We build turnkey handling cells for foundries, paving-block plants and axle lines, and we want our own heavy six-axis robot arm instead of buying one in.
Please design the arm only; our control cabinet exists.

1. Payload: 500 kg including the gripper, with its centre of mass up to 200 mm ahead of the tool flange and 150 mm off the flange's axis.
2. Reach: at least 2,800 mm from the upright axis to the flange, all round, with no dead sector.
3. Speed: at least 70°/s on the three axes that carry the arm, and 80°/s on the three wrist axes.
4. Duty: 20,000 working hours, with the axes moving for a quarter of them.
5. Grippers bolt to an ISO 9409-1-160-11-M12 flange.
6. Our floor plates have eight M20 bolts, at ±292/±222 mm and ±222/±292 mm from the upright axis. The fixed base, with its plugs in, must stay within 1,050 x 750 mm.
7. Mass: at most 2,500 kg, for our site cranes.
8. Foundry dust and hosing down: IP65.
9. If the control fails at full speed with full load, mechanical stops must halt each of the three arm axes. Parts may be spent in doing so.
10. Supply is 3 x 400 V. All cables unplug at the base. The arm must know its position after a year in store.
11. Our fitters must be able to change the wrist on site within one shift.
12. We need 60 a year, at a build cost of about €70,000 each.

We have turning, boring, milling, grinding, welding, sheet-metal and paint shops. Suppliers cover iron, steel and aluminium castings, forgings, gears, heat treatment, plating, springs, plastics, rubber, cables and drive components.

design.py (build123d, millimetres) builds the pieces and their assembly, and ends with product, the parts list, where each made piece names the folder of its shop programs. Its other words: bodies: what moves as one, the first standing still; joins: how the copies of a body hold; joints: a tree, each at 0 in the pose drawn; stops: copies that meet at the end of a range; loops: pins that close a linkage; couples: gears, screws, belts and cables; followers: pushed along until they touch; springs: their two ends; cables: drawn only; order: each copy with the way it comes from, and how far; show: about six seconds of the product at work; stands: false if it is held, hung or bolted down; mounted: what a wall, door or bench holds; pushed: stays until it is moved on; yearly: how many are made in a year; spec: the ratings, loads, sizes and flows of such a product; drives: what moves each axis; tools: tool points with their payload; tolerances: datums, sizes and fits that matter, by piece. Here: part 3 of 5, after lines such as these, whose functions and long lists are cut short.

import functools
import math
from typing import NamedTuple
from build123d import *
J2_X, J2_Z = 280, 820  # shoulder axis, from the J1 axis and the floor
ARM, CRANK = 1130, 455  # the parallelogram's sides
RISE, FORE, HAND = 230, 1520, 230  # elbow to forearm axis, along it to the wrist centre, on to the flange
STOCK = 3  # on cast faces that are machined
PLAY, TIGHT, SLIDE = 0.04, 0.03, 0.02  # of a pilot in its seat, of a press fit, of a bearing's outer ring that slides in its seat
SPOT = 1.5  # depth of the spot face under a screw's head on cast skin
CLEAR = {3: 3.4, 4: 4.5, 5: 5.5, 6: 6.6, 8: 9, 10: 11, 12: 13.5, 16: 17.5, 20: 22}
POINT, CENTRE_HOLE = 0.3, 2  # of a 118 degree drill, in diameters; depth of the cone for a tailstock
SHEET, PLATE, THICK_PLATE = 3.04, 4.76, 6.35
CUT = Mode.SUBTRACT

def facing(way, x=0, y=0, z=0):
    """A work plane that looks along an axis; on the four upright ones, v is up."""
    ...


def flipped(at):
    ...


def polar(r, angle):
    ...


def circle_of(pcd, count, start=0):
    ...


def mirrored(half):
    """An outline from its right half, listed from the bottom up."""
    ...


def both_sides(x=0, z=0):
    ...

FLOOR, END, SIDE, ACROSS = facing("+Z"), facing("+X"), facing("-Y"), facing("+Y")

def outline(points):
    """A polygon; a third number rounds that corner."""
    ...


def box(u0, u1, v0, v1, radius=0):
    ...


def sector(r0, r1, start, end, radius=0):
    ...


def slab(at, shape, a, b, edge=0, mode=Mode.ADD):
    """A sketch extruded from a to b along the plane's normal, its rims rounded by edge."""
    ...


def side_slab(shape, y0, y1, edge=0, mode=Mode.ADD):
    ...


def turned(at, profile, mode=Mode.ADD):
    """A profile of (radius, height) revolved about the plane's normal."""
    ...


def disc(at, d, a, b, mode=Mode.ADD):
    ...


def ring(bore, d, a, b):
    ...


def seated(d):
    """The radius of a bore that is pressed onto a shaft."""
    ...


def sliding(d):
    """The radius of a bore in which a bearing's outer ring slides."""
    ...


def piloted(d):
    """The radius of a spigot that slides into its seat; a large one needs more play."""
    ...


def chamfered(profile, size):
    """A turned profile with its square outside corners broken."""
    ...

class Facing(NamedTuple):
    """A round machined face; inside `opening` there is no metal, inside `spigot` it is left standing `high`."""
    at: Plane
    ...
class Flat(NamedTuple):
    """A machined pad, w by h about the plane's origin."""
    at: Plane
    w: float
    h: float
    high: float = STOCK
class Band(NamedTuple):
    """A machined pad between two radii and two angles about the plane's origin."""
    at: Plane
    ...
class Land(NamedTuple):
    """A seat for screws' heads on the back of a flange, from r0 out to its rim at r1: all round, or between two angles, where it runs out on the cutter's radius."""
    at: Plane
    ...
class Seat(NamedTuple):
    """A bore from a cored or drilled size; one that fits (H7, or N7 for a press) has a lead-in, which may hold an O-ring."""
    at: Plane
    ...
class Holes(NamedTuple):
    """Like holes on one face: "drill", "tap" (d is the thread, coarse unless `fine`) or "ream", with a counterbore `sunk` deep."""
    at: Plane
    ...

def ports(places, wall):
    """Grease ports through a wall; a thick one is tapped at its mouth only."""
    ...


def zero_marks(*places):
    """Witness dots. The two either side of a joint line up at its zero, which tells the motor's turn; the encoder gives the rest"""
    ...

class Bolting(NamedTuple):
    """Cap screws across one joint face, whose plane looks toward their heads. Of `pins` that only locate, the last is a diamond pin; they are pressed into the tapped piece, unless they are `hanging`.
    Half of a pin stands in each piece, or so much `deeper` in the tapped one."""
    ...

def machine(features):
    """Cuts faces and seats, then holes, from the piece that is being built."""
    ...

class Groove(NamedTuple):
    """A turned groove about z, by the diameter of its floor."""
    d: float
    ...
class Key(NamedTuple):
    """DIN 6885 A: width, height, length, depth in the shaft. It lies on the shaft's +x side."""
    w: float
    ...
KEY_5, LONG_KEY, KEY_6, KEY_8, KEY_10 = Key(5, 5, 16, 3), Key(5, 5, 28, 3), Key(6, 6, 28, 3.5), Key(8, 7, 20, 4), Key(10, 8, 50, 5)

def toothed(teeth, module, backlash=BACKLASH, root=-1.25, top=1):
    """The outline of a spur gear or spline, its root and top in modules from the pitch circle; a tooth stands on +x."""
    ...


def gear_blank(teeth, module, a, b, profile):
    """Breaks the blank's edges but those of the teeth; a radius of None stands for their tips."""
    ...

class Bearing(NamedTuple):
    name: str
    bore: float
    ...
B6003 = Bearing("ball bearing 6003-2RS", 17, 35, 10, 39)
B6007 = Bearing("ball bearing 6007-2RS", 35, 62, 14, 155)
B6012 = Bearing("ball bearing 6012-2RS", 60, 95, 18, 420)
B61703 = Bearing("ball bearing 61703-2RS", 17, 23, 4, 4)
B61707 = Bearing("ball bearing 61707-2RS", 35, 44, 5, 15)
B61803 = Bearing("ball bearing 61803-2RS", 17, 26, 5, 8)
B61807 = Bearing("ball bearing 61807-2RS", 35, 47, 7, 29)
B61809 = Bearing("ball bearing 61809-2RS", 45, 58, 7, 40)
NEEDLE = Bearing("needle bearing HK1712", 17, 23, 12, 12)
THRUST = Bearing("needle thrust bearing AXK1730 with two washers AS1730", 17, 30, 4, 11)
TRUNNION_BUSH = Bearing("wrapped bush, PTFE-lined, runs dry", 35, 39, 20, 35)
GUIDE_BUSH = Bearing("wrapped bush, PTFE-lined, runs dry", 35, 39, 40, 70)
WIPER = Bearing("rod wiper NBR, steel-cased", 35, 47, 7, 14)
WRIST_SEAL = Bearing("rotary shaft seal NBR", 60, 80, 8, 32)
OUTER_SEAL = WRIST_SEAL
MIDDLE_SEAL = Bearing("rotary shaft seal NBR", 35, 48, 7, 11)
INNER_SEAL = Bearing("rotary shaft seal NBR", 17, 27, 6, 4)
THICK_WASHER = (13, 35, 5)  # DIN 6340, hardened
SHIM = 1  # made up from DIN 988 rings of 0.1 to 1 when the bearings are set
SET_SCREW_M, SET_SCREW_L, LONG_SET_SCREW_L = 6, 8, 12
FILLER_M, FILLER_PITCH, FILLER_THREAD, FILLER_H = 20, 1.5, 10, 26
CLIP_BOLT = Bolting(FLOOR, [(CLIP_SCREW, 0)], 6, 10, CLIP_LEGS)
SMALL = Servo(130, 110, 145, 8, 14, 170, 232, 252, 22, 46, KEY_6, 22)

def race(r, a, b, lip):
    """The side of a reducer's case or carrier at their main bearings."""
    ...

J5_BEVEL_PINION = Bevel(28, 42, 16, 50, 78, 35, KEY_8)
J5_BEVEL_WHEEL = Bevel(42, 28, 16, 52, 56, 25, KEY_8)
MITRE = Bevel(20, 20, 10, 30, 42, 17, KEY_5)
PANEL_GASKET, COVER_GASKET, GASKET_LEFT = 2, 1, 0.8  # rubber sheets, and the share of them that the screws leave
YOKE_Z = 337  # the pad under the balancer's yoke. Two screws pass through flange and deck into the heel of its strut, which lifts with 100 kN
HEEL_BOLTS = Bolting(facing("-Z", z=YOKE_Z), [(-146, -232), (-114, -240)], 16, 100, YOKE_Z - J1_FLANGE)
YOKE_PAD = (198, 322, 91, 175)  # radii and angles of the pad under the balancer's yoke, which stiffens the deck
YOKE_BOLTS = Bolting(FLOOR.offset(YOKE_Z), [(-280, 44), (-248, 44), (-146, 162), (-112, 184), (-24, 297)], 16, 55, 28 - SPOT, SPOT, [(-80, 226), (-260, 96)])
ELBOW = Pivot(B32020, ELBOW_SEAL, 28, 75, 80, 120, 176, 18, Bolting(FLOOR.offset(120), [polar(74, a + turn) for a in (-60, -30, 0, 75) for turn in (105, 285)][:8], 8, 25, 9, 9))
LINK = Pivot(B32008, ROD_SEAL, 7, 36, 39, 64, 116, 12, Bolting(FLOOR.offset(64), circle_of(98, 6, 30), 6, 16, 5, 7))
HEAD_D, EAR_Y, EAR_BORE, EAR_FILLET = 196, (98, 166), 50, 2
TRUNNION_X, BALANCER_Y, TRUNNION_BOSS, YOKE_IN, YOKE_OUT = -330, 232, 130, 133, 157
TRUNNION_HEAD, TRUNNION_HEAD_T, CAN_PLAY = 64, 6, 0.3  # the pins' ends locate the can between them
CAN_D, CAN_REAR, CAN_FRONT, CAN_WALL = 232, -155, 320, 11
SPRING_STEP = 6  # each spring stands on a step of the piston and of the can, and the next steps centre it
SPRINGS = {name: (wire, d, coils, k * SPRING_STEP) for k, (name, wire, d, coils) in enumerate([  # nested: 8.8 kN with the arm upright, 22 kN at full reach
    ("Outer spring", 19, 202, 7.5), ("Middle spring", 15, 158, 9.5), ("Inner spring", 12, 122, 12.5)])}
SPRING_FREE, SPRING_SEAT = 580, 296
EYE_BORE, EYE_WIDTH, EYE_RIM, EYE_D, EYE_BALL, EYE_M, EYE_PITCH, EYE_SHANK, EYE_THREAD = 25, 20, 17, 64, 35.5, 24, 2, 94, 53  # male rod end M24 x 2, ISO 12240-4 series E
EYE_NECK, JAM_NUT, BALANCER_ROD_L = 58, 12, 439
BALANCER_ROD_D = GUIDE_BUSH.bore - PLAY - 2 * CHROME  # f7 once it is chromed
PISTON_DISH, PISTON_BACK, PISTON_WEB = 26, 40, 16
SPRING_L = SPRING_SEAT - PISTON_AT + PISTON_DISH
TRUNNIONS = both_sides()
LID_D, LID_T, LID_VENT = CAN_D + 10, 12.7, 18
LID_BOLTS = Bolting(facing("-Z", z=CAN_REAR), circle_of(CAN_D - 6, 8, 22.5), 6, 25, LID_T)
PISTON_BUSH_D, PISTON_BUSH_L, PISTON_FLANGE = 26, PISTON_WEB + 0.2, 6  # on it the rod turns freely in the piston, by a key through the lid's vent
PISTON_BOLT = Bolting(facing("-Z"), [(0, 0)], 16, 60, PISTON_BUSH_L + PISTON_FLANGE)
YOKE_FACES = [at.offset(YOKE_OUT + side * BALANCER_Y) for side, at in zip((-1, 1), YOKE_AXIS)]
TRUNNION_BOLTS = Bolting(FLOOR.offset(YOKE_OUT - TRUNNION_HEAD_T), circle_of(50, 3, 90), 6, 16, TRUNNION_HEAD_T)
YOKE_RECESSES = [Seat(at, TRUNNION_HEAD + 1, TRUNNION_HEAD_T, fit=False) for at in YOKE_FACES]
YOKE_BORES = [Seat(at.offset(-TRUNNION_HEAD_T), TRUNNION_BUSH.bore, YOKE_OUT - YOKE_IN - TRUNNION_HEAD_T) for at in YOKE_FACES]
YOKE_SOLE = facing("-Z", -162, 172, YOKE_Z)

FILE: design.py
YOKE_CUTS = [Flat(YOKE_SOLE, 332, 316), *YOKE_RECESSES, *YOKE_BORES, *YOKE_BOLTS.clearance(), *HEEL_BOLTS.taps(),
             *[holes for at in YOKE_FACES for holes in TRUNNION_BOLTS.on(at.offset(-YOKE_OUT)).taps(YOKE_OUT - YOKE_IN - TRUNNION_HEAD_T)]]
CAN_CUTS = [
    Facing(LID_BOLTS.at, CAN_D + 18, opening=CAN_D - 2 * CAN_WALL), Seat(FLOOR.offset(CAN_FRONT), WIPER.d, WIPER.width),
    Seat(FLOOR.offset(CAN_FRONT - WIPER.width), GUIDE_BUSH.d, GUIDE_BUSH.width + 3),
    *[cut for at in TRUNNIONS for cut in (Facing(at.offset(TRUNNION_BOSS), 72), Seat(at.offset(TRUNNION_BOSS), TRUNNION_BUSH.d, TRUNNION_BUSH.width))], *LID_BOLTS.taps(),
]


# The yoke stands on two feet, with a window between them. The strut is a deep plate in the plane of the balancer's pull, and takes its whole moment; the post only steadies the frame
STRUT_X, POST_X, WINDOW_TOP = (-172, -24), (-302, -238), 416
STRUT_Y, YOKE_R, POST_WALL, YOKE_FILLET = (212, 268), 308, 44, 12
YOKE_FRAME = [(POST_X[0], YOKE_Z), (POST_X[1], YOKE_Z), (POST_X[1], 440, 80), (-212, 545, 60), (-282, 690, 80), (-282, J2_Z + 48, 44), (-378, J2_Z + 48, 44), (-380, 524, 60),
              (-344, 478, 60), (POST_X[0], 380, 60)]
POST_FOOT, STRUT_FOOT = (-340, POST_X[1] + YOKE_FILLET + 2, 0, 136), [(-166, 100), (0, 100), (0, 340), (-186, 340), (-186, 196), (-166, 180)]


@functools.cache
def yoke_casting():
    foot, inner, outer = YOKE_Z + YOKE_BOLTS.flange, BALANCER_Y - YOKE_OUT, BALANCER_Y + YOKE_OUT
    leg = YOKE_OUT - YOKE_IN
    with BuildPart() as yoke:
        side_slab(outline(YOKE_FRAME), inner, outer)
        slab(END, outline([(inner, YOKE_Z), (inner + POST_WALL, YOKE_Z), (inner + POST_WALL, 450, 40), (outer, 620, 50), (outer, 900), (outer - leg, 900), (outer - leg, 660, 30),
                           (inner + leg, 660, 30), (inner + leg, 900), (inner, 900)]), -400, -200, mode=Mode.INTERSECT)
        for window in ([(inner + 40, 502, 14), (STRUT_Y[0], 564, 10), (STRUT_Y[0], 622, 10), (inner + 40, 622, 16)], [(STRUT_Y[1], 594, 6), (outer - 76, 622, 6), (STRUT_Y[1], 622, 6)]):
            slab(END, outline(window), -400, -200, mode=CUT)
        heel, toe = STRUT_X
        side_slab(outline([(heel, YOKE_Z), (toe, YOKE_Z), (toe, 480, 80), (-130, 592, 80), (-264, 646), (-330, 646), (-330, 550), (-246, WINDOW_TOP, 40), (heel, WINDOW_TOP, 30)]), *STRUT_Y)
        turned(FLOOR, [(0, YOKE_Z), (YOKE_R, YOKE_Z), (YOKE_R, foot + 26, 24), (600, 600), (600, 900), (0, 900)], Mode.INTERSECT)
        with BuildSketch(mode=Mode.PRIVATE) as feet:
            add([box(*POST_FOOT), outline(STRUT_FOOT)])
            add(sector(*YOKE_PAD), mode=Mode.INTERSECT)
            fillet(feet.vertices(), 8)
        for sole in feet.faces():
            slab(FLOOR, sole, YOKE_Z - STOCK, foot)
        soles = yoke.faces().filter_by(Plane.XY).filter_by_position(Axis.Z, foot - 0.1, foot + 0.1)
        fillet([edge for sole in soles for root in sole.inner_wires() for edge in root.edges()], YOKE_FILLET)
    return yoke.part


def make_balancer_yoke():
    with BuildPart() as yoke:
        add(yoke_casting())
        machine(YOKE_CUTS)
    return yoke.part


@functools.cache
def can_casting():
    r, inner = CAN_D / 2, CAN_D / 2 - CAN_WALL
    with BuildPart() as can:
        turned(FLOOR, [(0, CAN_REAR - STOCK), (r + 6, CAN_REAR - STOCK), (r + 6, CAN_REAR + 22), (r, CAN_REAR + 32), (r, 60), (r + 5, 66), (r + 5, 92), (r, 98), (r, CAN_FRONT, 14), (0, CAN_FRONT)])
        for at in TRUNNIONS:
            turned(at, [(0, 90), (38, 90), (33, TRUNNION_BOSS + STOCK), (0, TRUNNION_BOSS + STOCK)])
        hub_end = CAN_FRONT - WIPER.width - GUIDE_BUSH.width - 3
        steps = [(d / 2 + 1.5, SPRING_SEAT + step + rise) for _, d, _, step in SPRINGS.values() for rise in (-SPRING_STEP, 0)]
        turned(FLOOR, [(0, CAN_REAR - 10), (inner, CAN_REAR - 10), (inner, SPRING_SEAT - 2 * SPRING_STEP), *steps, (36, steps[-1][1], 6), (33, hub_end), (0, hub_end)], CUT)
    return can.part


def make_balancer_can():
    with BuildPart() as can:
        add(can_casting())
        machine(CAN_CUTS)
    return can.part


# Two long screws in the lid's threads jack the piston forward, and so take the pull off the rod at any angle of J2
LID_HOLES = [*LID_BOLTS._replace(at=FLOOR).clearance(), Holes(FLOOR.offset(LID_T), circle_of(130, 2), 12, LID_T, "tap", True)]


def make_balancer_lid():
    with BuildPart() as lid:
        disc(FLOOR, LID_D, 0, LID_T)
        disc(FLOOR, LID_VENT, 0, LID_T, CUT)
        machine(LID_HOLES)
    return lid.part


PISTON_R, PISTON_STEPS = CAN_D / 2 - CAN_WALL - 3, [(d / 2 - wire - 0.5, step + rise - PISTON_DISH) for wire, d, _, step in SPRINGS.values() for rise in (0, SPRING_STEP)]
PISTON = chamfered([(PISTON_BUSH_D / 2, -PISTON_WEB), (23, -PISTON_WEB), (23, -PISTON_BACK), (PISTON_R, -PISTON_BACK), (PISTON_R, -PISTON_DISH),
                    *PISTON_STEPS[:-1], (PISTON_STEPS[-1][0], 0), (PISTON_BUSH_D / 2, 0)], 0.5)
PISTON_BUSH = chamfered([(CLEAR[16] / 2, -PISTON_BOLT.grip), (22, -PISTON_BOLT.grip), (22, -PISTON_BUSH_L), (piloted(PISTON_BUSH_D), -PISTON_BUSH_L), (piloted(PISTON_BUSH_D), 0), (CLEAR[16] / 2, 0)], 0.5)
BALANCER_ROD_HOLES = [*PISTON_BOLT.taps(), Holes(FLOOR.offset(BALANCER_ROD_L), [(0, 0)], EYE_M, EYE_SHANK - EYE_NECK + 6, "tap", fine=EYE_PITCH)]
TRUNNION_D, TRUNNION_END, TRUNNION_NECK = TRUNNION_BUSH.bore - PLAY, TRUNNION_BOSS - TRUNNION_BUSH.width + CAN_PLAY, YOKE_OUT - TRUNNION_HEAD_T
TRUNNION_PIN = chamfered([(0, TRUNNION_END), (TRUNNION_D / 2, TRUNNION_END), (TRUNNION_D / 2, TRUNNION_NECK), (TRUNNION_HEAD / 2, TRUNNION_NECK), (TRUNNION_HEAD / 2, YOKE_OUT), (0, YOKE_OUT)], 1)
TRUNNION_HOLES = [*TRUNNION_BOLTS.clearance(), Holes(FLOOR.offset(YOKE_OUT), [(0, 0)], 8, 14, "tap")]  # the thread takes a puller
# The balancer's pull swings round the ear pin, so both its steps have ground fillets under a hardened skin. A screw clamps the rod end's ball against a ring that bridges the larger one
EAR_FIT, EYE_FIT, EAR_COLLAR, EAR_SHOULDER_D = EAR_BORE + 2 * TIGHT, EYE_BORE - SLIDE, 60, 42
EYE_FILLET, EAR_RING_T = 4, 6
EYE_Y = BALANCER_Y - EYE_WIDTH / 2
EAR_SHOULDER, EAR_END = EYE_Y - EAR_RING_T, EYE_Y + EYE_WIDTH - 0.5
EAR_PIN = chamfered([(0, EAR_Y[0] + 2), (EAR_FIT / 2, EAR_Y[0] + 2), (EAR_FIT / 2, EAR_Y[1]), (EAR_COLLAR / 2, EAR_Y[1]), (EAR_COLLAR / 2, EAR_SHOULDER - 24), (EAR_SHOULDER_D / 2, EAR_SHOULDER),
                     (EYE_FIT / 2, EAR_SHOULDER), (EYE_FIT / 2, EAR_END), (0, EAR_END)], 1)
EAR_PIN_FILLETS = {(EAR_FIT / 2, EAR_Y[1]): EAR_FILLET, (EYE_FIT / 2, EAR_SHOULDER): EYE_FILLET}
EAR_RING = [(EYE_BORE / 2 + EYE_FILLET + 0.2, EAR_SHOULDER), (EAR_SHOULDER_D / 2, EAR_SHOULDER), (EAR_SHOULDER_D / 2, EYE_Y - 2), (EAR_SHOULDER_D / 2 - 2, EYE_Y), (EYE_BORE / 2 + SLIDE, EYE_Y),
            (EYE_BORE / 2 + SLIDE, EAR_SHOULDER + EYE_FILLET + 0.2)]
EYE_BOLT = Bolting(FLOOR.offset(EYE_Y + EYE_WIDTH), [(0, 0)], 12, 20, THICK_WASHER[2])  # tightened to 60 N m
EAR_PIN_HOLES = EYE_BOLT._replace(at=FLOOR.offset(EAR_END)).taps()


def make_balancer_piston():
    with BuildPart() as piston:
        turned(FLOOR, PISTON)
    return piston.part


def make_piston_bush():
    with BuildPart() as bush:
        turned(FLOOR, PISTON_BUSH)
    return bush.part


def make_balancer_rod():
    with BuildPart() as rod:
        disc(FLOOR, BALANCER_ROD_D, 0, BALANCER_ROD_L)
        machine(BALANCER_ROD_HOLES)
    return rod.part


def make_spring(name):
    wire, d, *_ = SPRINGS[name]
    with BuildPart() as spring:
        turned(FLOOR, ring(d - 2 * wire, d, 0, SPRING_L))
    return spring.part


def make_trunnion_pin():
    with BuildPart() as pin:
        turned(FLOOR, TRUNNION_PIN)
        machine(TRUNNION_HOLES)
    return pin.part


def make_ear_pin():
    with BuildPart() as pin:
        turned(FLOOR, [(*p, EAR_PIN_FILLETS[p]) if p in EAR_PIN_FILLETS else p for p in EAR_PIN])
        machine(EAR_PIN_HOLES)
    return pin.part


def make_ear_ring():
    with BuildPart() as part:
        turned(FLOOR, EAR_RING)
    return part.part


def make_rod_end():
    with BuildPart() as eye:
        disc(ACROSS, EYE_D, -EYE_RIM / 2, EYE_RIM / 2)
        turned(FLOOR, [(0, -EYE_SHANK), (EYE_M / 2, -EYE_SHANK), (EYE_M / 2, -EYE_D / 2 - 4), (EYE_RIM / 2 - 0.5, 4 - EYE_D / 2), (0, 4 - EYE_D / 2)])
        Sphere(EYE_BALL / 2 + 0.05, mode=CUT)
    return eye.part


def make_rod_end_ball():
    with BuildPart() as ball:
        Sphere(EYE_BALL / 2)
        turned(ACROSS, ring(EYE_BORE, 50, -EYE_WIDTH / 2, EYE_WIDTH / 2), Mode.INTERSECT)
    return ball.part


# ================================================================ Upper arm: the elbow at the origin, x along the forearm
DECK_X, CASE_X, CASE_FLOOR, CASE_FRONT, BARREL_D, BARREL_BORE = -220.5, -202, -122, -105, 200, 160
SPLIT_1, SPLIT_2, J4_X = 210, 691, 1183  # flange faces along the forearm
FLANGE_D, FOREARM_D, FOREARM_PILOT, BELL_D, J4_SPIGOT = 230, 188, 170, 260, 200
MODULE, PINION_Z, GEAR_W = 2.5, 40, 20
WHEEL_Z = {"J4": 68, "J5": 62, "J6": 40}  # each wheel is so much smaller than the one before it that their pinions pass it freely
J4_PLANE, J5_PLANE, J6_PLANE = -146, -172, -198  # rear faces of the three spur pairs
OUTER_D, MIDDLE_D, INNER_D = B6012.bore, B6007.bore, B6003.bore  # the three shafts to the wrist
END_FLOAT = 0.3  # their rear bearings and wheels lie one behind the other, with this play between deck and housing
AXIS = facing("+X", z=RISE)
WRIST_MOTORS = {name: (*polar(MODULE * (PINION_Z + WHEEL_Z[name]) / 2, angle), turn) for name, angle, turn in (("J4", -8.5, 90), ("J5", 192, -90), ("J6", 90, -90))}  # on the deck: u, v, turn
DECK_OUTLINE = mirrored([(207, -102, 22), (207, 54, 22), (112, 90, 40), (74, 176, 22)])
DECK_FACE, CASE_FACE = facing("-X", DECK_X, 0, RISE), facing("-X", CASE_X, 0, RISE)
MOTOR_SEATS = {name: Plane(DECK_FACE.location * Pos(u, v) * Rot(0, 0, turn)) for name, (u, v, turn) in WRIST_MOTORS.items()}
SMALL_MOTOR_BOLTS = SMALL.bolting(30)
CASE_BOLTS = Bolting(CASE_FACE, [(side * u, v) for side in (1, -1) for u, v in ((160, -85), (160, 44), (88, 75), (25, 164), (62, -88))], 8, 25, 9.5, 9, [(118, 62), (-118, 62)])
REAR_TUBE_BOLTS = Bolting(AXIS.offset(SPLIT_1), circle_of(210, 16, 11.25), 10, 40, 20 - SPOT, pins=[(0, 100)])
FRONT_TUBE_BOLTS = Bolting(AXIS.offset(SPLIT_2), circle_of(210, 16, 11.25), 10, 35, 18 - SPOT, pins=[(0, 100)])
REAR_TUBE_LAND, FRONT_TUBE_LAND = (Land(bolts.at.offset(bolts.grip), FOREARM_D / 2 + 2.5, FLANGE_D / 2) for bolts in (REAR_TUBE_BOLTS, FRONT_TUBE_BOLTS))
J4_CASE_BOLTS = Bolting(AXIS.offset(J4_X), circle_of(236, 24, 7.5), 8, 65, 47)
FILLER, DRAIN = facing("+Z", -140, 0, 440), facing("-Z", -160, -WRIST_MOTORS["J5"][0], RISE + DECK_OUTLINE[0][1])
CLIP_SEAT = Plane(origin=(-135, DECK_OUTLINE[0][0], RISE - 45), x_dir=(0, 0, -1), z_dir=(0, 1, 0))  # the harness is held on the gear case's far wall
# The gear case is closed: each of the three shafts has a seal, with its lip toward the gears, and the drain is opened while grease is pumped in.
# The hose leads what passes the outer shaft's bearing back into the case, so that no pressure builds up behind that seal
OUTER_SEAL_X, SEAL_ROOM_D, SEAL_BOSS_D = -60, 86, 112
SEAL_BOSS_END = OUTER_SEAL_X + OUTER_SEAL.width + 4
HOSE_ENDS = [facing("+X", FILLER.origin.X + 22, 0, 423), facing("-Y", -68, 0, RISE).rotated((-34, 0, 0)).offset(BARREL_D / 2)]
HOUSING_CUTS = [
    *ELBOW.fork_cuts(), *LINK.fork_cuts(-CRANK),
    Facing(AXIS.offset(SPLIT_1), FLANGE_D + 4, opening=BARREL_BORE), Seat(AXIS.offset(SPLIT_1), FOREARM_PILOT, 7, BARREL_BORE), *REAR_TUBE_BOLTS.taps(),
    Flat(facing("-X", CASE_X, 0, RISE + 37), 424, 282), Seat(facing("-X", CASE_FRONT, 0, RISE), B6012.d + SLIDE, B6012.width, SEAL_ROOM_D), *CASE_BOLTS.taps(),
    Seat(facing("-X", OUTER_SEAL_X, 0, RISE), OUTER_SEAL.d, OUTER_SEAL.width, OUTER_SEAL.d - 2 * STOCK),
    *[Seat(MOTOR_SEATS[name].offset(DECK_X - CASE_FLOOR), B61807.d + SLIDE, B61807.width + 1) for name in ("J4", "J5")],
    Holes(FILLER, [(0, 0)], FILLER_M, FILLER_THREAD + 1, "tap", fine=FILLER_PITCH), Holes(FILLER, [(0, 0)], 9, 60, through=True),
    *ports([DRAIN], 20), *CLIP_BOLT.on(CLIP_SEAT).taps(), *ports(HOSE_ENDS[:1], 21), *ports(HOSE_ENDS[1:], (BARREL_D - SEAL_ROOM_D) / 2 + 1),
]


@functools.cache
def elbow_housing_casting():
    tail = [(-96, 2), (-240, 14), (-305, 8, 60), (-CRANK + 30, -52), (-CRANK - 30, 0), (-CRANK - 42, 42), (-392, 112, 90), (-300, 122, 200), (-196, 122), (-196, 150), (-96, 150)]
    plan = lambda wide, narrow, front: outline([(front, -wide), (front, wide), (-104, wide), (-232, narrow), (-540, narrow), (-540, -narrow), (-232, -narrow), (-104, -wide)])
    with BuildPart() as housing:
        side_slab(outline(tail), -130, 130)
        slab(FLOOR, plan(ELBOW.outside - 4, LINK.outside - 2, -80), -100, 200, mode=Mode.INTERSECT)
        with BuildPart(mode=Mode.PRIVATE) as room:
            side_slab(outline([(-80, -20), (-122, -20), (-122, 24), (-240, 34), (-310, 28), (-356, 12), (-356, -100), (-540, -100), (-540, 140), (-372, 140), (-372, 92), (-300, 104), (-80, 104)]), -130, 130)
            slab(FLOOR, plan(ELBOW.inside + 1, LINK.inside + 1, -70), -110, 200, mode=Mode.INTERSECT)
        add(room.part, mode=CUT)
        slab(FLOOR, box(-308, -266, -30, 30, 6), 0, 20)
        for at in both_sides(-349, 60):
            turned(at, [(0, LINK.outside - 6), (20, LINK.outside - 6), (20, LINK.outside + 1, 2), (0, LINK.outside + 1)])
        for side in (-1, 1):
            side_slab(outline([(-106, RISE + 6, 8), (-106, -14, 30), (-44, -100, 70), (104, -100, 96), (124, 100, 200), (152, RISE + 6, 8)]), side * (ELBOW.inside + 1), side * (ELBOW.outside - 2), edge=6)
        ELBOW.fork_bosses()
        LINK.fork_bosses(-CRANK)
        turned(AXIS, [(0, CASE_FLOOR), (BARREL_D / 2, CASE_FLOOR), (BARREL_D / 2, 160, 12), (FLANGE_D / 2, 176, 6), (FLANGE_D / 2, SPLIT_1 + STOCK), (0, SPLIT_1 + STOCK)])
        slab(AXIS, outline(DECK_OUTLINE), CASE_X - STOCK, CASE_FRONT)
        side_slab(outline([(-118, 320), (-30, 320), (-100, 372, 40), (-118, 404)]), -9, 9)
        turned(FILLER, [(0, -42), (23, -42), (18, 0, 3), (0, 0)])
        disc(HOSE_ENDS[0], 18, -12, 0)
        for x in (25, 116):
            turned(facing("+Z", x, 0, RISE), [(0, 90), (13, 90), (11, 113, 2), (0, 113)])
        wheels, seal = MODULE * WHEEL_Z["J4"] / 2 + 7, OUTER_SEAL.d / 2 - STOCK
        turned(AXIS, [(0, CASE_X - 10), (wheels, CASE_X - 10), (wheels, CASE_FLOOR, 4), (60, CASE_FLOOR), (54, CASE_FRONT), (SEAL_ROOM_D / 2, CASE_FRONT), (SEAL_ROOM_D / 2, OUTER_SEAL_X), (seal, OUTER_SEAL_X),
                      (seal, SEAL_BOSS_END), (SEAL_BOSS_D / 2, SEAL_BOSS_END, 4), (SEAL_BOSS_D / 2, -80, 8), (BARREL_BORE / 2, -80, 10), (BARREL_BORE / 2, SPLIT_1 + 10), (0, SPLIT_1 + 10)], CUT)
        slab(HOSE_ENDS[1], box(-18, 13, -12, 12, 5), (SEAL_BOSS_D - BARREL_D) / 2 - 6, -10)
        for at in MOTOR_SEATS.values():
            disc(at, 116, DECK_X - CASE_FLOOR, 0, CUT)
    return housing.part


def make_elbow_housing():
    with BuildPart() as housing:
        add(elbow_housing_casting())
        machine(HOUSING_CUTS)
    return housing.part


DECK_T = CASE_X - DECK_X
MOTOR_DECK_CUTS = [*[SMALL.seat(at, DECK_T) for at in MOTOR_SEATS.values()], Seat(flipped(CASE_FACE), B6003.d + SLIDE, B6003.width + END_FLOAT),
                   Seat(flipped(CASE_FACE).offset(-B6003.width - END_FLOAT), 28, 2, fit=False), *CASE_BOLTS.clearance(),
                   *[holes for at in MOTOR_SEATS.values() for holes in SMALL_MOTOR_BOLTS.on(at).taps(DECK_T)]]


def make_motor_deck():
    with BuildPart() as deck:
        slab(AXIS, outline(DECK_OUTLINE), DECK_X, CASE_X)
        machine(MOTOR_DECK_CUTS)
    return deck.part


PINION_HUB, PINION_START, PINION_SCREW = 40, DECK_X + 6, DECK_X + 14
# The teeth of the J4 and J5 pinions lie beyond their motors' shafts, so each has a nose that runs in a bearing in the gear case's floor
PINION_NOSE = [(PINION_HUB / 2, CASE_FLOOR), (B61807.bore / 2, CASE_FLOOR), (B61807.bore / 2, CASE_FLOOR + B61807.width), (SMALL.shaft / 2, CASE_FLOOR + B61807.width)]


def motor_pinion(plane, nose=()):
    r, hub, front = SMALL.shaft / 2, PINION_HUB / 2, plane + GEAR_W
    return gear_blank(PINION_Z, MODULE, plane, front, [(r, PINION_START), (hub, PINION_START), (hub, plane), (None, plane), (None, front), (hub if nose else r, front), *nose])


PINIONS = {"J4": motor_pinion(J4_PLANE, PINION_NOSE), "J5": motor_pinion(J5_PLANE, PINION_NOSE), "J6": motor_pinion(J6_PLANE)}
PINION_SET_SCREW = Holes(facing("-X", -PINION_HUB / 2, 0, PINION_SCREW), [(0, 0)], SET_SCREW_M, (PINION_HUB - SMALL.shaft) / 2 + 1, "tap", True)


def make_motor_pinion(name):
    with BuildPart() as gear:
        turned(FLOOR, PINIONS[name].hub())
        SMALL.key.in_hub(SMALL.shaft, *PINIONS[name].ends)
        machine([PINION_SET_SCREW])
        PINIONS[name].add_teeth()
    return gear.part


OUTER_END, MIDDLE_END, INNER_END = J4_PLANE + B6007.width, J6_PLANE + GEAR_W - B61807.width, CASE_X - B6003.width  # the shafts' rear ends
J4_WHEEL = gear_blank(WHEEL_Z["J4"], MODULE, J4_PLANE, J4_PLANE + GEAR_W, [
    (sliding(B6007.d), J4_PLANE), (None, J4_PLANE), (None, J4_PLANE + GEAR_W), (42, J4_PLANE + GEAR_W), (42, CASE_FRONT - 2), (37, CASE_FRONT - 2), (37, CASE_FRONT),
    (seated(OUTER_D), CASE_FRONT), (seated(OUTER_D), OUTER_END), (sliding(B6007.d), OUTER_END)])
J4_WHEEL_RELIEF = Groove(68, OUTER_END, 4)  # the keyway ends in it, short of the bearing's seat
J5_WHEEL = gear_blank(WHEEL_Z["J5"], MODULE, J5_PLANE, J5_PLANE + GEAR_W, [
    (seated(MIDDLE_D), J6_PLANE + GEAR_W), (21, J6_PLANE + GEAR_W), (21, J5_PLANE - 5), (28, J5_PLANE - 5), (28, J5_PLANE), (None, J5_PLANE), (None, J5_PLANE + GEAR_W),
    (22.5, J5_PLANE + GEAR_W), (22.5, J4_PLANE), (seated(MIDDLE_D), J4_PLANE)])
J6_WHEEL = gear_blank(WHEEL_Z["J6"], MODULE, J6_PLANE, J6_PLANE + GEAR_W, [
    (seated(INNER_D), CASE_X), (12.5, CASE_X), (12.5, J6_PLANE), (None, J6_PLANE), (None, J6_PLANE + GEAR_W), (sliding(B61807.d), J6_PLANE + GEAR_W), (sliding(B61807.d), MIDDLE_END),
    (21.5, MIDDLE_END), (21.5, MIDDLE_END - 1), (seated(INNER_D), MIDDLE_END - 1)])


def make_keyed_gear(gear, d, key, relief=None):
    with BuildPart() as part:
        turned(FLOOR, gear.hub())
        key.in_hub(d, relief.start if relief else gear.ends[0], gear.ends[1])
        if relief:
            relief.inside()
        gear.add_teeth()
    return part.part


# The middle and the inner shaft end in involute splines that slide in the wrist's own shafts: the wrist comes off as a unit, and neither heat nor the forearm's lengths reach its gears
SPLINE_MODULE, SPLINE_L, SPLINE_PLAY, RELIEF = 1, 24, 0.08, PLAY
SEAL_SUNK, SEAL_TRACK = 1, 12  # under the end of the shaft that it sits in; the hardened length that its lip runs on
RUN_OUT, RUN_OUT_R = 12, 6.35 / 2  # a neck behind the teeth, for the hob


class Shaft(NamedTuple):
    """A bar or a drawn tube, ground from a to b and relieved between its seats (diameter, from, to), with the middles of its keys and the teeth of its spline.
    One seal runs on it from `track` on, and the next shaft's sits in its rear end."""
    d: float
    bore: float
    a: float
    b: float
    seats: list
    key: Key
    keys: tuple
    track: float
    teeth: int = 0
    seal: Bearing = None

    @property
    def seal_seat(self):
        return self.seal.d, self.a, self.a + SEAL_SUNK + self.seal.width

    def spline(self):
        return toothed(self.teeth, SPLINE_MODULE, SPLINE_PLAY, top=1 - RELIEF / 2)

    def socket(self):
        return toothed(self.teeth, SPLINE_MODULE, 0, -1.1, 1.2)

    @property
    def socket_r(self):
        return (self.teeth / 2 - 1.1) * SPLINE_MODULE

    @property
    def neck(self):
        return Groove((self.teeth - 2.6) * SPLINE_MODULE, self.b - SPLINE_L - RUN_OUT, RUN_OUT)


# Each inner shaft runs in sealed ball bearings inside the tube round it, so that none whirls below 4200 rpm against 3000 in use.
# A rubber ring, glued round each bearing and greased outside, grips the tube's bore as drawn and damps the shaft
MIDDLE_STEADY, INNER_STEADIES = 570, (300, 800)
STEADY_WALL, STEADY_SQUEEZE, STEADY_GLUE, STEADY_T = 1.5, 0.2, 0.05, 5
OUTER_SHAFT = Shaft(OUTER_D, B61707.d + 2 * STEADY_WALL, OUTER_END, 1222, [(OUTER_D, OUTER_END, OUTER_SEAL_X + SEAL_TRACK)], KEY_8, (-117, 1195), OUTER_SEAL_X, seal=MIDDLE_SEAL)
MIDDLE_SHAFT = Shaft(MIDDLE_D, B61703.d + 2 * STEADY_WALL, MIDDLE_END, 1316, [(MIDDLE_D, MIDDLE_END, OUTER_END + SEAL_TRACK), (MIDDLE_D, MIDDLE_STEADY - 4, MIDDLE_STEADY + B61707.width + 4)],
                     LONG_KEY, (-162,), OUTER_END + SEAL_SUNK, 33, INNER_SEAL)
INNER_SHAFT = Shaft(INNER_D, 0, INNER_END, 1348, [(INNER_D, INNER_END, MIDDLE_END + SEAL_TRACK), *[(INNER_D, x - 4, x + B61703.width + 4) for x in INNER_STEADIES]], KEY_5, (-194,), MIDDLE_END + SEAL_SUNK, 15)


def make_steady_ring(b):
    with BuildPart() as part:
        turned(FLOOR, ring(b.d + 2 * STEADY_GLUE, b.d + 2 * (STEADY_WALL + STEADY_SQUEEZE), 0, STEADY_T))
    return part.part


def make_shaft(shaft):
    with BuildPart() as part:
        disc(FLOOR, shaft.d - RELIEF, shaft.a, shaft.b - (SPLINE_L if shaft.teeth else 0))
        for seat in shaft.seats:
            disc(FLOOR, *seat)
        if shaft.teeth:
            slab(FLOOR, shaft.spline(), shaft.b - SPLINE_L, shaft.b)
            r, start, end = shaft.neck.d / 2, shaft.neck.start - RUN_OUT_R, shaft.b - SPLINE_L + RUN_OUT_R
            turned(FLOOR, [(r, start, RUN_OUT_R), (shaft.d, start), (shaft.d, end), (r, end, RUN_OUT_R)], CUT)
        if shaft.bore:
            disc(FLOOR, shaft.bore, shaft.a, shaft.b, CUT)
            disc(FLOOR, *shaft.seal_seat, CUT)
        for z in shaft.keys:
            shaft.key.in_shaft(shaft.d, z)
    return part.part


SPIGOT_L = 6
REAR_TUBE_CUTS = [*[cut for at in (flipped(AXIS.offset(SPLIT_1)), AXIS.offset(SPLIT_2))
                    for cut in (Facing(at.offset(SPIGOT_L), FLANGE_D + 4), Facing(at, FLANGE_D + 4, spigot=2 * piloted(FOREARM_PILOT), high=SPIGOT_L))],
                  REAR_TUBE_LAND, *REAR_TUBE_BOLTS.clearance(), *FRONT_TUBE_BOLTS.taps()]
FRONT_TUBE_CUTS = [Facing(flipped(AXIS.offset(SPLIT_2)), FLANGE_D + 4), Seat(flipped(AXIS.offset(SPLIT_2)), FOREARM_PILOT, SPIGOT_L + 1, BARREL_BORE),
                   Facing(AXIS.offset(J4_X), BELL_D + 4), Seat(AXIS.offset(J4_X), J4_SPIGOT, 32, J4_SPIGOT - 2 * STOCK), FRONT_TUBE_LAND, *FRONT_TUBE_BOLTS.clearance(), *J4_CASE_BOLTS.taps(),
                   *zero_marks(facing("+Y", J4_X - 10, BELL_D / 2, RISE))]
REAR_TUBE_ROOM = ring(0, BARREL_BORE, SPLIT_1 - 20, SPLIT_2 + 20)
FRONT_TUBE_ROOM = [(0, SPLIT_2 - 20), (BARREL_BORE / 2, SPLIT_2 - 20), (BARREL_BORE / 2, 1092, 40), (J4_SPIGOT / 2 - STOCK, 1130, 20), (J4_SPIGOT / 2 - STOCK, J4_X + 20), (0, J4_X + 20)]


def tube_body(start, grip, front, boss):
    """A forearm tube's outside from its rear flange on, with the boss for a tool hose's clamp."""
    turned(AXIS, [(0, start), (FLANGE_D / 2, start), (FLANGE_D / 2, grip), (FOREARM_D / 2, grip, 2), *front, (0, front[-1][1])])
    turned(facing("+Z", boss, 0, RISE), [(0, 85), (12, 85), (10, 112, 2), (0, 112)])


@functools.cache
def rear_tube_casting():
    with BuildPart() as tube:
        tube_body(SPLIT_1 - SPIGOT_L - STOCK, SPLIT_1 + REAR_TUBE_BOLTS.grip + SPOT, [(FOREARM_D / 2, 632, 20), (FLANGE_D / 2, 657, 8), (FLANGE_D / 2, SPLIT_2 + SPIGOT_L + STOCK)], 539)
        turned(AXIS, REAR_TUBE_ROOM, CUT)
    return tube.part

@functools.cache
def front_tube_casting():
    with BuildPart() as tube:
        tube_body(SPLIT_2 - STOCK, SPLIT_2 + FRONT_TUBE_BOLTS.grip + SPOT, [(FOREARM_D / 2, 1084, 30), (BELL_D / 2, 1136, 24), (BELL_D / 2, J4_X + STOCK)], 1008)
        turned(AXIS, FRONT_TUBE_ROOM, CUT)
    return tube.part


def make_rear_tube():
    with BuildPart() as tube:
        add(rear_tube_casting())
        machine(REAR_TUBE_CUTS)
    return tube.part


def make_front_tube():
    with BuildPart() as tube:
        add(front_tube_casting())
        machine(FRONT_TUBE_CUTS)
    return tube.part


# ================================================================ Wrist: its centre at the origin, x along the forearm, J5 along y
NECK_X, NECK_FLANGE_D, NECK_D, NECK_PILOT, HEAD_DRUM_D = -245, 202, 128, 104, 156
J4_OUT = FORE + NECK_X
J5_SEAT_D, J5_RING_D, J5_CASE_Y, J5_OUT_Y, J5_PILOT, COVER_Y = 196, 240, 105, 172, 90, 200
BOSS_SHOULDER, CASE_JOINT, BOSS_END, SIDE_COVER_Y = 90, 104, 126, 154  # the far side
J4_REDUCTION, J5_REDUCTION, J6_REDUCTION = 118, 87, 110
NECK = facing("+X", NECK_X)
NECK_BOLTS = Bolting(NECK, circle_of(172, 16, 11.25), 10, 45, 32 - SPOT, pins=[(0, 70)])
J5_CASE_BOLTS = Bolting(SIDE.offset(J5_CASE_Y), circle_of(219, 16, 11.25), 10, 45, 30)
J5_GROUPS = (88, 208, 328)
J5_BIG_BOLTS = Bolting(SIDE.offset(J5_OUT_Y), [polar(68, a + turn) for a in J5_GROUPS for turn in (-11, 11)], 12, 35, 15, 13, [polar(70, 28)])
J5_SMALL_BOLTS = Bolting(SIDE.offset(J5_OUT_Y), [polar(87, a + turn) for a in J5_GROUPS for turn in (-28, -16, 16, 28)], 6, 35, 21, 7)
J4_OUTPUT_HOLES = NECK_BOLTS._replace(at=FLOOR.offset(J4_OUT)).taps()
J5_OUTPUT_HOLES = [*J5_BIG_BOLTS.taps(), *J5_SMALL_BOLTS.taps()]
CROSS_Z = 48  # teeth of the two spur gears in the side case
CROSS_X = MODULE * CROSS_Z
MITRE_END, MITRE_KEY = 20, 31  # of each shaft that carries a mitre gear, from the cone's apex


J4_CASE_D = 256
J4_PORTS = [facing(way, z=J4_X + 24).offset(J4_CASE_D / 2) for way in ("+Y", "-Y")]  # grease in and out, between two screws of the case
J4_CASE_HOLES = ports(J4_PORTS, 36)


def make_j4_reducer_case():
    front = J4_X + J4_CASE_BOLTS.grip
    with BuildPart() as part:
        turned(FLOOR, [(88.1, J4_X - 30), (J4_SPIGOT / 2 - 1, J4_X - 30), (piloted(J4_SPIGOT), J4_X - 29), (piloted(J4_SPIGOT), J4_X), (J4_CASE_D / 2, J4_X), (J4_CASE_D / 2, front), (108, front), (108, J4_OUT - 25),
                       (101.1, J4_OUT - 25), (101.1, J4_OUT - 28), (88.1, J4_OUT - 28), *race(88, J4_X - 10, front, True)[::-1]])
        machine([*J4_CASE_BOLTS._replace(at=FLOOR.offset(J4_X)).clearance(), *J4_CASE_HOLES])
    return part.part


def make_j4_reducer_carrier():
    end = OUTER_SHAFT.b + 3
    with BuildPart() as part:
        turned(FLOOR, [(40.1, J4_X - 30), (88, J4_X - 30), *race(88, J4_X - 10, J4_X + J4_CASE_BOLTS.grip, False), (88, J4_OUT - 27.5), (100.5, J4_OUT - 27.5), (100.5, J4_OUT - 24), (105, J4_OUT - 24), (105, J4_OUT),
                       (piloted(NECK_PILOT), J4_OUT), (piloted(NECK_PILOT), J4_OUT + 5), (21, J4_OUT + 5), (21, end + 0.1), *race(40, J4_X - 10, end, True)[2::-1]])
        machine(J4_OUTPUT_HOLES)
    return part.part


def make_j4_reducer_input():
    end = OUTER_SHAFT.b + 3
    with BuildPart() as part:
        turned(FLOOR, [(OUTER_D / 2, J4_X - 40), (40, J4_X - 40), *race(40, J4_X - 10, end, False)[:3], (OUTER_D / 2, end)])
        KEY_8.in_hub(OUTER_D, J4_X - 40, end)
    return part.part


# The neck's cartridge is built and shimmed on the bench; z runs back from the wrist centre. The bevel shaft runs in the sleeve, the mitre shaft in the bevel shaft
SLEEVE_D, SLEEVE_LAND, SLEEVE_FLANGE = 78, 160, 226
BEVEL_START, BEVEL_BEARINGS, BEVEL_KEY = MITRE.back + THRUST.width, (J5_BEVEL_PINION.back + SHIM, 165), 62
BEVEL_SHOULDERS = (BEVEL_BEARINGS[0] + B6007.width, BEVEL_BEARINGS[1] + B61809.width)
MITRE_BEARING, MITRE_HEAD = 155, 192
BEVEL_RELIEF, MITRE_RELIEF = Groove(36, 196, 6), Groove(18, 166, 6)  # the splines end in them
SLEEVE_BOLTS = Bolting(FLOOR.offset(SLEEVE_FLANGE), circle_of(90, 4, 45), 5, 16, 6)
BACKWARD = Plane(origin=(0, 0, 0), x_dir=(0, 1, 0), z_dir=(-1, 0, 0))
NECK_SLEEVE = chamfered([(seated(B6007.d), BEVEL_BEARINGS[0]), (piloted(SLEEVE_D), BEVEL_BEARINGS[0]), (piloted(SLEEVE_D), SLEEVE_FLANGE), (NECK_PILOT / 2 - 1, SLEEVE_FLANGE),
                         (NECK_PILOT / 2 - 1, SLEEVE_FLANGE + SLEEVE_BOLTS.grip), (sliding(B61809.d), SLEEVE_FLANGE + SLEEVE_BOLTS.grip), (sliding(B61809.d), BEVEL_BEARINGS[1] - 0.2),
                         (27.5, BEVEL_BEARINGS[1] - 0.2), (27.5, BEVEL_SHOULDERS[0]), (seated(B6007.d), BEVEL_SHOULDERS[0])], 0.5)
BEVEL_SHAFT = chamfered([(seated(NEEDLE.d), BEVEL_START), (B6007.bore / 2, BEVEL_START), (B6007.bore / 2, BEVEL_SHOULDERS[0]), (21, BEVEL_SHOULDERS[0]), (21, BEVEL_BEARINGS[1] - 2),
                         (B61809.bore / 2, BEVEL_BEARINGS[1] - 2), (B61809.bore / 2, BEVEL_SHOULDERS[1]), (24.5, BEVEL_SHOULDERS[1]), (24.5, SLEEVE_FLANGE), (MIDDLE_SHAFT.socket_r, SLEEVE_FLANGE),
                         (MIDDLE_SHAFT.socket_r, BEVEL_RELIEF.start), (sliding(B61803.d), BEVEL_RELIEF.start), (sliding(B61803.d), MITRE_BEARING), (11, MITRE_BEARING),
                         (11, BEVEL_START + NEEDLE.width), (seated(NEEDLE.d), BEVEL_START + NEEDLE.width)], 0.5)
MITRE_SHAFT = chamfered([(0, MITRE_END), (INNER_D / 2, MITRE_END), (INNER_D / 2, MITRE_BEARING + B61803.width), (10.5, MITRE_BEARING + B61803.width), (10.5, MITRE_BEARING + B61803.width + 1),
                         (12, MITRE_BEARING + B61803.width + 1), (12, MITRE_HEAD), (INNER_SHAFT.socket_r, MITRE_HEAD), (INNER_SHAFT.socket_r, MITRE_RELIEF.start), (0, MITRE_RELIEF.start)], 0.5)
MITRE_WAIST = Groove(INNER_D - RELIEF, BEVEL_START + NEEDLE.width + 2, MITRE_BEARING - BEVEL_START - NEEDLE.width - 6)


def make_neck_sleeve():
    with BuildPart() as sleeve:
        turned(FLOOR, NECK_SLEEVE)
        machine(SLEEVE_BOLTS.clearance())
    return sleeve.part


def make_bevel_shaft():
    with BuildPart() as shaft:
        turned(FLOOR, BEVEL_SHAFT)
        BEVEL_RELIEF.inside()
        slab(FLOOR, MIDDLE_SHAFT.socket(), BEVEL_RELIEF.start, SLEEVE_FLANGE, mode=CUT)
        KEY_8.in_shaft(B6007.bore, BEVEL_KEY)
    return shaft.part


def make_mitre_shaft():
    with BuildPart() as shaft:
        turned(FLOOR, MITRE_SHAFT)
        turned(FLOOR, [(0, MITRE_END), (CENTRE_HOLE, MITRE_END), (0, MITRE_END + CENTRE_HOLE)], CUT)
        MITRE_WAIST.outside()
        MITRE_RELIEF.inside()
        slab(FLOOR, INNER_SHAFT.socket(), MITRE_RELIEF.start, MITRE_HEAD, mode=CUT)
        KEY_5.in_shaft(INNER_D, MITRE_KEY)
    return shaft.part


# Each cross shaft goes in with its bearings and its shimmed mitre gear. A shoulder takes the gear's thrust, and a dog point in the spacer's groove keeps it against it
CROSS_BEARINGS, CROSS_SHOULDER, CROSS_LIP_D = (MITRE.back + SHIM, BOSS_END - 4 - B6003.width), BOSS_END - 4, 30
SPACER_R, SPACER_ENDS, SPACER_MIDDLE = (B6003.d - 0.1) / 2, (CROSS_BEARINGS[0] + B6003.width + 0.1, CROSS_BEARINGS[1]), (CROSS_BEARINGS[0] + CROSS_SHOULDER) / 2
BEARING_SPACER, SPACER_GROOVE = chamfered(ring(26, 2 * SPACER_R, *SPACER_ENDS), 0.5), Groove(2 * SPACER_R - 4, SPACER_MIDDLE - 4.15 / 2, 4.15)
SPACER_SCREW = Holes(facing("+Z", 0, SPACER_MIDDLE, 36), [(0, 0)], SET_SCREW_M, 19, "tap", True)
NECK_PORT_X, NECK_BOSS, HOSE_BOSS = -128, 67, facing("-Y", -148, -69)  # the J6 housing passes the ports' bosses with 4 to spare at J5's ends
NECK_PORTS = [facing(way, NECK_PORT_X).offset(NECK_BOSS) for way in ("+Z", "-Z")]
WRIST_BASE_CUTS = [
    Facing(flipped(NECK), NECK_FLANGE_D + 4, opening=96), Seat(flipped(NECK), NECK_PILOT, -NECK_X - SLEEVE_FLANGE, SLEEVE_D - 2 * STOCK),
    Seat(BACKWARD.offset(SLEEVE_FLANGE), SLEEVE_D, SLEEVE_FLANGE - SLEEVE_LAND + 1, SLEEVE_D - 2 * STOCK), *SLEEVE_BOLTS.on(BACKWARD).taps(),
    Facing(SIDE.offset(J5_CASE_Y), J5_RING_D + 4, opening=J5_SEAT_D - 2 * STOCK), Seat(SIDE.offset(J5_CASE_Y), J5_SEAT_D, 31, J5_SEAT_D - 2 * STOCK),
    Seat(SIDE.offset(-MITRE.back), B6003.d + SLIDE, CROSS_SHOULDER - MITRE.back), Facing(ACROSS.offset(BOSS_END), 74), Seat(ACROSS.offset(BOSS_END), CROSS_LIP_D, BOSS_END - CROSS_SHOULDER + 1, fit=False),
    Facing(ACROSS.offset(BOSS_SHOULDER), 74, spigot=B6012.bore + 0.01, high=BOSS_END - BOSS_SHOULDER),
    Land(NECK.offset(NECK_BOLTS.grip), 77, NECK_FLANGE_D / 2), *NECK_BOLTS.clearance(), *J5_CASE_BOLTS.taps(), SPACER_SCREW, *ports(NECK_PORTS, NECK_BOSS - 47.5),
    *zero_marks(facing("+Y", NECK_X + 14, NECK_FLANGE_D / 2), facing("-Z", 0, 44, -HEAD_DRUM_D / 2)),
]


@functools.cache
def wrist_base_casting():
    drum, flange, land = HEAD_DRUM_D / 2, NECK_X + NECK_BOLTS.grip + SPOT, SLEEVE_D / 2 - STOCK
    with BuildPart() as wrist:
        turned(END, [(0, NECK_X - STOCK), (NECK_FLANGE_D / 2, NECK_X - STOCK), (NECK_FLANGE_D / 2, flange, 3), (76, flange), (NECK_D / 2, flange + 18, 12), (NECK_D / 2, -30), (0, -30)])
        turned(ACROSS, [(0, -J5_CASE_Y - STOCK), (J5_RING_D / 2, -J5_CASE_Y - STOCK), (J5_RING_D / 2, -70, 10), (drum, -48, 10), (drum, 66, 16), (35, 66, 6), (33, BOSS_END + STOCK), (0, BOSS_END + STOCK)])
        for at in (*NECK_PORTS, HOSE_BOSS):  # the third is for a tool hose's clamp
            turned(at, [(0, -14), (15, -14), (13, 0, 2), (0, 0)])
        turned(END, [(0, NECK_X - 10), (48, NECK_X - 10), (48, -SLEEVE_FLANGE - STOCK), (land, -SLEEVE_FLANGE - STOCK), (land, -SLEEVE_LAND), (48, -SLEEVE_LAND, 5),
                     (48, -76, 3), (41, -72), (41, -20), (0, -20)], CUT)
        turned(ACROSS, [(0, -120), (J5_SEAT_D / 2 - STOCK, -120), (J5_SEAT_D / 2 - STOCK, -74), (62, -74, 6), (62, 50, 10), (28, 50), (26, MITRE.back), (0, MITRE.back)], CUT)
    return wrist.part


def make_wrist_base():
    with BuildPart() as wrist:
        add(wrist_base_casting())
        machine(WRIST_BASE_CUTS)
    return wrist.part


def make_j5_reducer_case():
    face = J5_CASE_Y + J5_CASE_BOLTS.grip
    with BuildPart() as part:
        turned(SIDE, [(84.1, J5_CASE_Y - 30), (J5_SEAT_D / 2 - 1, J5_CASE_Y - 30), (piloted(J5_SEAT_D), J5_CASE_Y - 29), (piloted(J5_SEAT_D), J5_CASE_Y), (J5_RING_D / 2, J5_CASE_Y), (J5_RING_D / 2, face), (101, face),
                      (101, J5_OUT_Y - 28), (84.1, J5_OUT_Y - 28), *race(84, 90, face, True)[::-1]])
        machine(J5_CASE_BOLTS.clearance())
    return part.part


def make_j5_reducer_carrier():
    with BuildPart() as part:
        turned(SIDE, [(17.6, J5_CASE_Y - 29), (84, J5_CASE_Y - 29), *race(84, 90, J5_CASE_Y + J5_CASE_BOLTS.grip, False), (84, J5_OUT_Y - 27), (99, J5_OUT_Y - 27), (99, J5_OUT_Y), (piloted(J5_PILOT), J5_OUT_Y),
                      (piloted(J5_PILOT), J5_OUT_Y + 5), (0, J5_OUT_Y + 5), (0, 140.1), *race(17.5, 95, 140, True)[2::-1]])
        machine(J5_OUTPUT_HOLES)
    return part.part


# The gears on the J5 and J6 reducers' inputs slide onto their keys, and an end screw clamps each against its shoulder: no press bears on a reducer's bearings
WHEEL_WASHER = (8.4, 32, 4)
WHEEL_BOLT = Bolting(facing("-Z", z=J5_BEVEL_WHEEL.toe), [(0, 0)], 8, 20, WHEEL_WASHER[2])
J5_INPUT_HOLES = WHEEL_BOLT._replace(at=WHEEL_BOLT.at.offset(-0.5)).taps()


def journal(g):
    """The end of a shaft that a bevel gear slides onto, half a millimetre short of its toe."""
    r, end = seated(g.bore) - SLIDE / 2, g.toe + 0.5
    return [(0, end), (r - 0.5, end), (r, end + 0.5), (r, g.back)]


def make_j5_reducer_input():
    g = J5_BEVEL_WHEEL
    with BuildPart() as part:
        turned(FLOOR, [*journal(g), (17.5, g.back), *race(17.5, 95, 140, False)[:3], (0, 140)])
        g.key.in_shaft(g.bore, 43, Mode.ADD)
        machine(J5_INPUT_HOLES)
    return part.part


# ================================================================ Hand: the wrist centre at the origin, x along J6
J6_FACE, J6_OUT, J6_RING_D, J6_SEAT_D, TOOL_PILOT = 186, 210, 200, 160, 70
COVER_D, COVER_REACH, FOOT_R = 204, 180, 128
CROSS = facing("+Y", CROSS_X)
PLATE_STEP = Band(SIDE.offset(COVER_Y - 6), 132, COVER_REACH + 4, -56, 56, 6)  # the side plate is thinner where it is screwed to the foot
# The foot's two dowels carry J5's torque together with its screws, so both are round and of full size; their heads slide into the side plate
FOOT_BOLTS = Bolting(SIDE.offset(J5_OUT_Y), [polar(161, a) for a in (-27, -13.5, 0, 13.5, 27)], 12, 35, 15, 7, [polar(146, -20), polar(146, 20)], "Foot dowel")
SIDE_CASE_BOLTS = Bolting(CROSS.offset(CASE_JOINT), circle_of(88, 6, 30), 8, 30, 13, 9, [(-44, 0)])
SIDE_COVER_BOLTS = Bolting(ACROSS.offset(SIDE_COVER_Y), [*[polar(73, a) for a in (-72, -24, 24, 72)], (-CROSS_X / 2, 73), (-CROSS_X / 2, -73),
                                                         *[(-CROSS_X - polar(73, a)[0], polar(73, a)[1]) for a in (-72, -24, 24, 72)]], 5, 12, SHEET + GASKET_LEFT * COVER_GASKET)
J6_CASE_BOLTS = Bolting(END.offset(J6_FACE), circle_of(181, 12, 15), 8, 25, 13, 9)  # their holes end short of the side case's threads
TOOL_BOLTS = Bolting(END.offset(J6_OUT), circle_of(124, 12), 8, 25, 11, 9, [polar(62, 15)])
SIDE_PLATE_OUTLINE = [polar(COVER_D / 2, 85), polar(COVER_REACH, 32), (COVER_REACH, 0), polar(COVER_REACH, -32), polar(COVER_D / 2, -85), (-COVER_D / 2, 0)]
J6_PORTS = [facing(way, 150).offset(J6_RING_D / 2 + 1) for way in ("+Z", "-Z")]
# The second cross shaft sits in a sleeve, whose bore in the housing lets its mitre gear pass; the side case centres on the sleeve and clamps its collar
CROSS_SLEEVE_D, COLLAR_D, COLLAR_T = 56, 68, 6
CROSS_SLEEVE = chamfered([(sliding(B6003.d), MITRE.back), (piloted(CROSS_SLEEVE_D), MITRE.back), (piloted(CROSS_SLEEVE_D), CASE_JOINT - COLLAR_T), (COLLAR_D / 2, CASE_JOINT - COLLAR_T), (COLLAR_D / 2, CASE_JOINT),
                          (piloted(B6012.bore), CASE_JOINT), (piloted(B6012.bore), BOSS_END), (CROSS_LIP_D / 2, BOSS_END), (CROSS_LIP_D / 2, CROSS_SHOULDER), (sliding(B6003.d), CROSS_SHOULDER)], 0.5)
CROSS_SLEEVE_SCREW = Holes(facing("+X", CROSS_SLEEVE_D / 2, 0, SPACER_MIDDLE), [(0, 0)], SET_SCREW_M, 11, "tap", True)
J6_HOUSING_CUTS = [
    Facing(END.offset(J6_FACE), J6_RING_D + 6, opening=J6_SEAT_D - 2 * STOCK), Seat(END.offset(J6_FACE), J6_SEAT_D, 35, J6_SEAT_D - 2 * STOCK), Flat(facing("-Y", 146, -J5_OUT_Y), 86, 206),
    Facing(CROSS.offset(CASE_JOINT), 120, opening=CROSS_SLEEVE_D - 2 * STOCK), Seat(CROSS.offset(CASE_JOINT), COLLAR_D + 2, COLLAR_T, CROSS_SLEEVE_D - 2 * STOCK, fit=False),
    Seat(CROSS.offset(CASE_JOINT - COLLAR_T), CROSS_SLEEVE_D, CASE_JOINT - COLLAR_T - MITRE.back, CROSS_SLEEVE_D - 2 * STOCK),
    *J6_CASE_BOLTS.taps(), *FOOT_BOLTS.taps(), *SIDE_CASE_BOLTS.taps(), *ports(J6_PORTS, 54), *zero_marks(facing("+Z", J6_FACE - 10, 0, J6_RING_D / 2 + 1)),
]


def make_cross_sleeve():
    with BuildPart() as sleeve:
        turned(FLOOR, CROSS_SLEEVE)
        machine([CROSS_SLEEVE_SCREW])
    return sleeve.part


@functools.cache
def j6_housing_casting():
    with BuildPart() as housing:
        turned(END, [(0, 118), (46, 118), (J6_RING_D / 2 + 1, 141, 6), (J6_RING_D / 2 + 1, J6_FACE + STOCK), (0, J6_FACE + STOCK)])
        turned(CROSS, [(0, -38), (36, -38, 14), (36, 68), (56, 74, 4), (56, CASE_JOINT + STOCK), (0, CASE_JOINT + STOCK)])
        side_slab(sector(FOOT_R, COVER_REACH, -32, 32, 8), -J5_OUT_Y - STOCK, -70)
        turned(END, [(0, CROSS_X), (29, CROSS_X), (30, 141), (48, 144), (50, J6_FACE - 35), (J6_SEAT_D / 2 - STOCK, J6_FACE - 35), (J6_SEAT_D / 2 - STOCK, J6_FACE + 10), (0, J6_FACE + 10)], CUT)
        turned(CROSS, [(0, -30), (29.5, -30, 8), (29.5, MITRE.back + 4, 2), (CROSS_SLEEVE_D / 2 - STOCK, MITRE.back + 4), (CROSS_SLEEVE_D / 2 - STOCK, BOSS_END), (0, BOSS_END)], CUT)
    return housing.part


def make_j6_housing():
    with BuildPart() as housing:
        add(j6_housing_casting())
        machine(J6_HOUSING_CUTS)
    return housing.part


J5_PORT = SIDE.offset(COVER_Y)
SIDE_PLATE_CUTS = [Seat(flipped(SIDE.offset(J5_OUT_Y)), J5_PILOT, 6), PLATE_STEP, *J5_BIG_BOLTS.clearance(), *J5_SMALL_BOLTS.clearance(), *FOOT_BOLTS.clearance(), *ports([J5_PORT], COVER_Y - J5_OUT_Y - 6)]
SIDE_PLATE_EDGE = 3


def side_plate_outline():
    top, corner, nose, low_corner, low, back = SIDE_PLATE_OUTLINE
    with BuildSketch(mode=Mode.PRIVATE) as sketch:
        with BuildLine():
            ThreePointArc(low, back, top)
            Line(top, corner)
            ThreePointArc(corner, nose, low_corner)
            Line(low_corner, low)
        make_face()
        fillet(sketch.vertices().group_by(Axis.X)[-1], 12)
    return sketch.sketch.face()


def make_side_plate():
    with BuildPart() as plate:
        side_slab(side_plate_outline(), -COVER_Y, -J5_OUT_Y)
        chamfer(plate.faces().sort_by(Axis.Y)[0].edges(), SIDE_PLATE_EDGE)
        machine(SIDE_PLATE_CUTS)
    return plate.part


SIDE_CASE_W, SIDE_ROOM_D, WRIST_SEAL_SEAT = 162, 131, BOSS_SHOULDER + 4  # the seal lies on this floor, its lip toward the gears
SIDE_CASE_PORTS = [facing(way, x, 138).offset(SIDE_CASE_W / 2) for way, x in (("+Z", 0), ("-Z", CROSS_X))]
SIDE_CASE_CUTS = [
    Flat(facing("+Y", CROSS_X / 2, SIDE_COVER_Y), CROSS_X + SIDE_CASE_W + 8, SIDE_CASE_W + 8),
    Seat(ACROSS.offset(BOSS_END), B6012.d - TIGHT, B6012.width + 2, 74), Seat(ACROSS.offset(BOSS_END - B6012.width - 2), WRIST_SEAL.d, BOSS_END - B6012.width - 2 - WRIST_SEAL_SEAT, 74),
    Facing(flipped(CROSS.offset(CASE_JOINT)), 118, opening=B6012.bore - 2 * STOCK), Seat(flipped(CROSS.offset(CASE_JOINT)), B6012.bore, BOSS_END - CASE_JOINT, B6012.bore - 2 * STOCK),
    *SIDE_CASE_BOLTS.clearance(), *SIDE_COVER_BOLTS.taps(), *ports(SIDE_CASE_PORTS, 16), *zero_marks(facing("-Z", 0, 124, -SIDE_CASE_W / 2)),
]
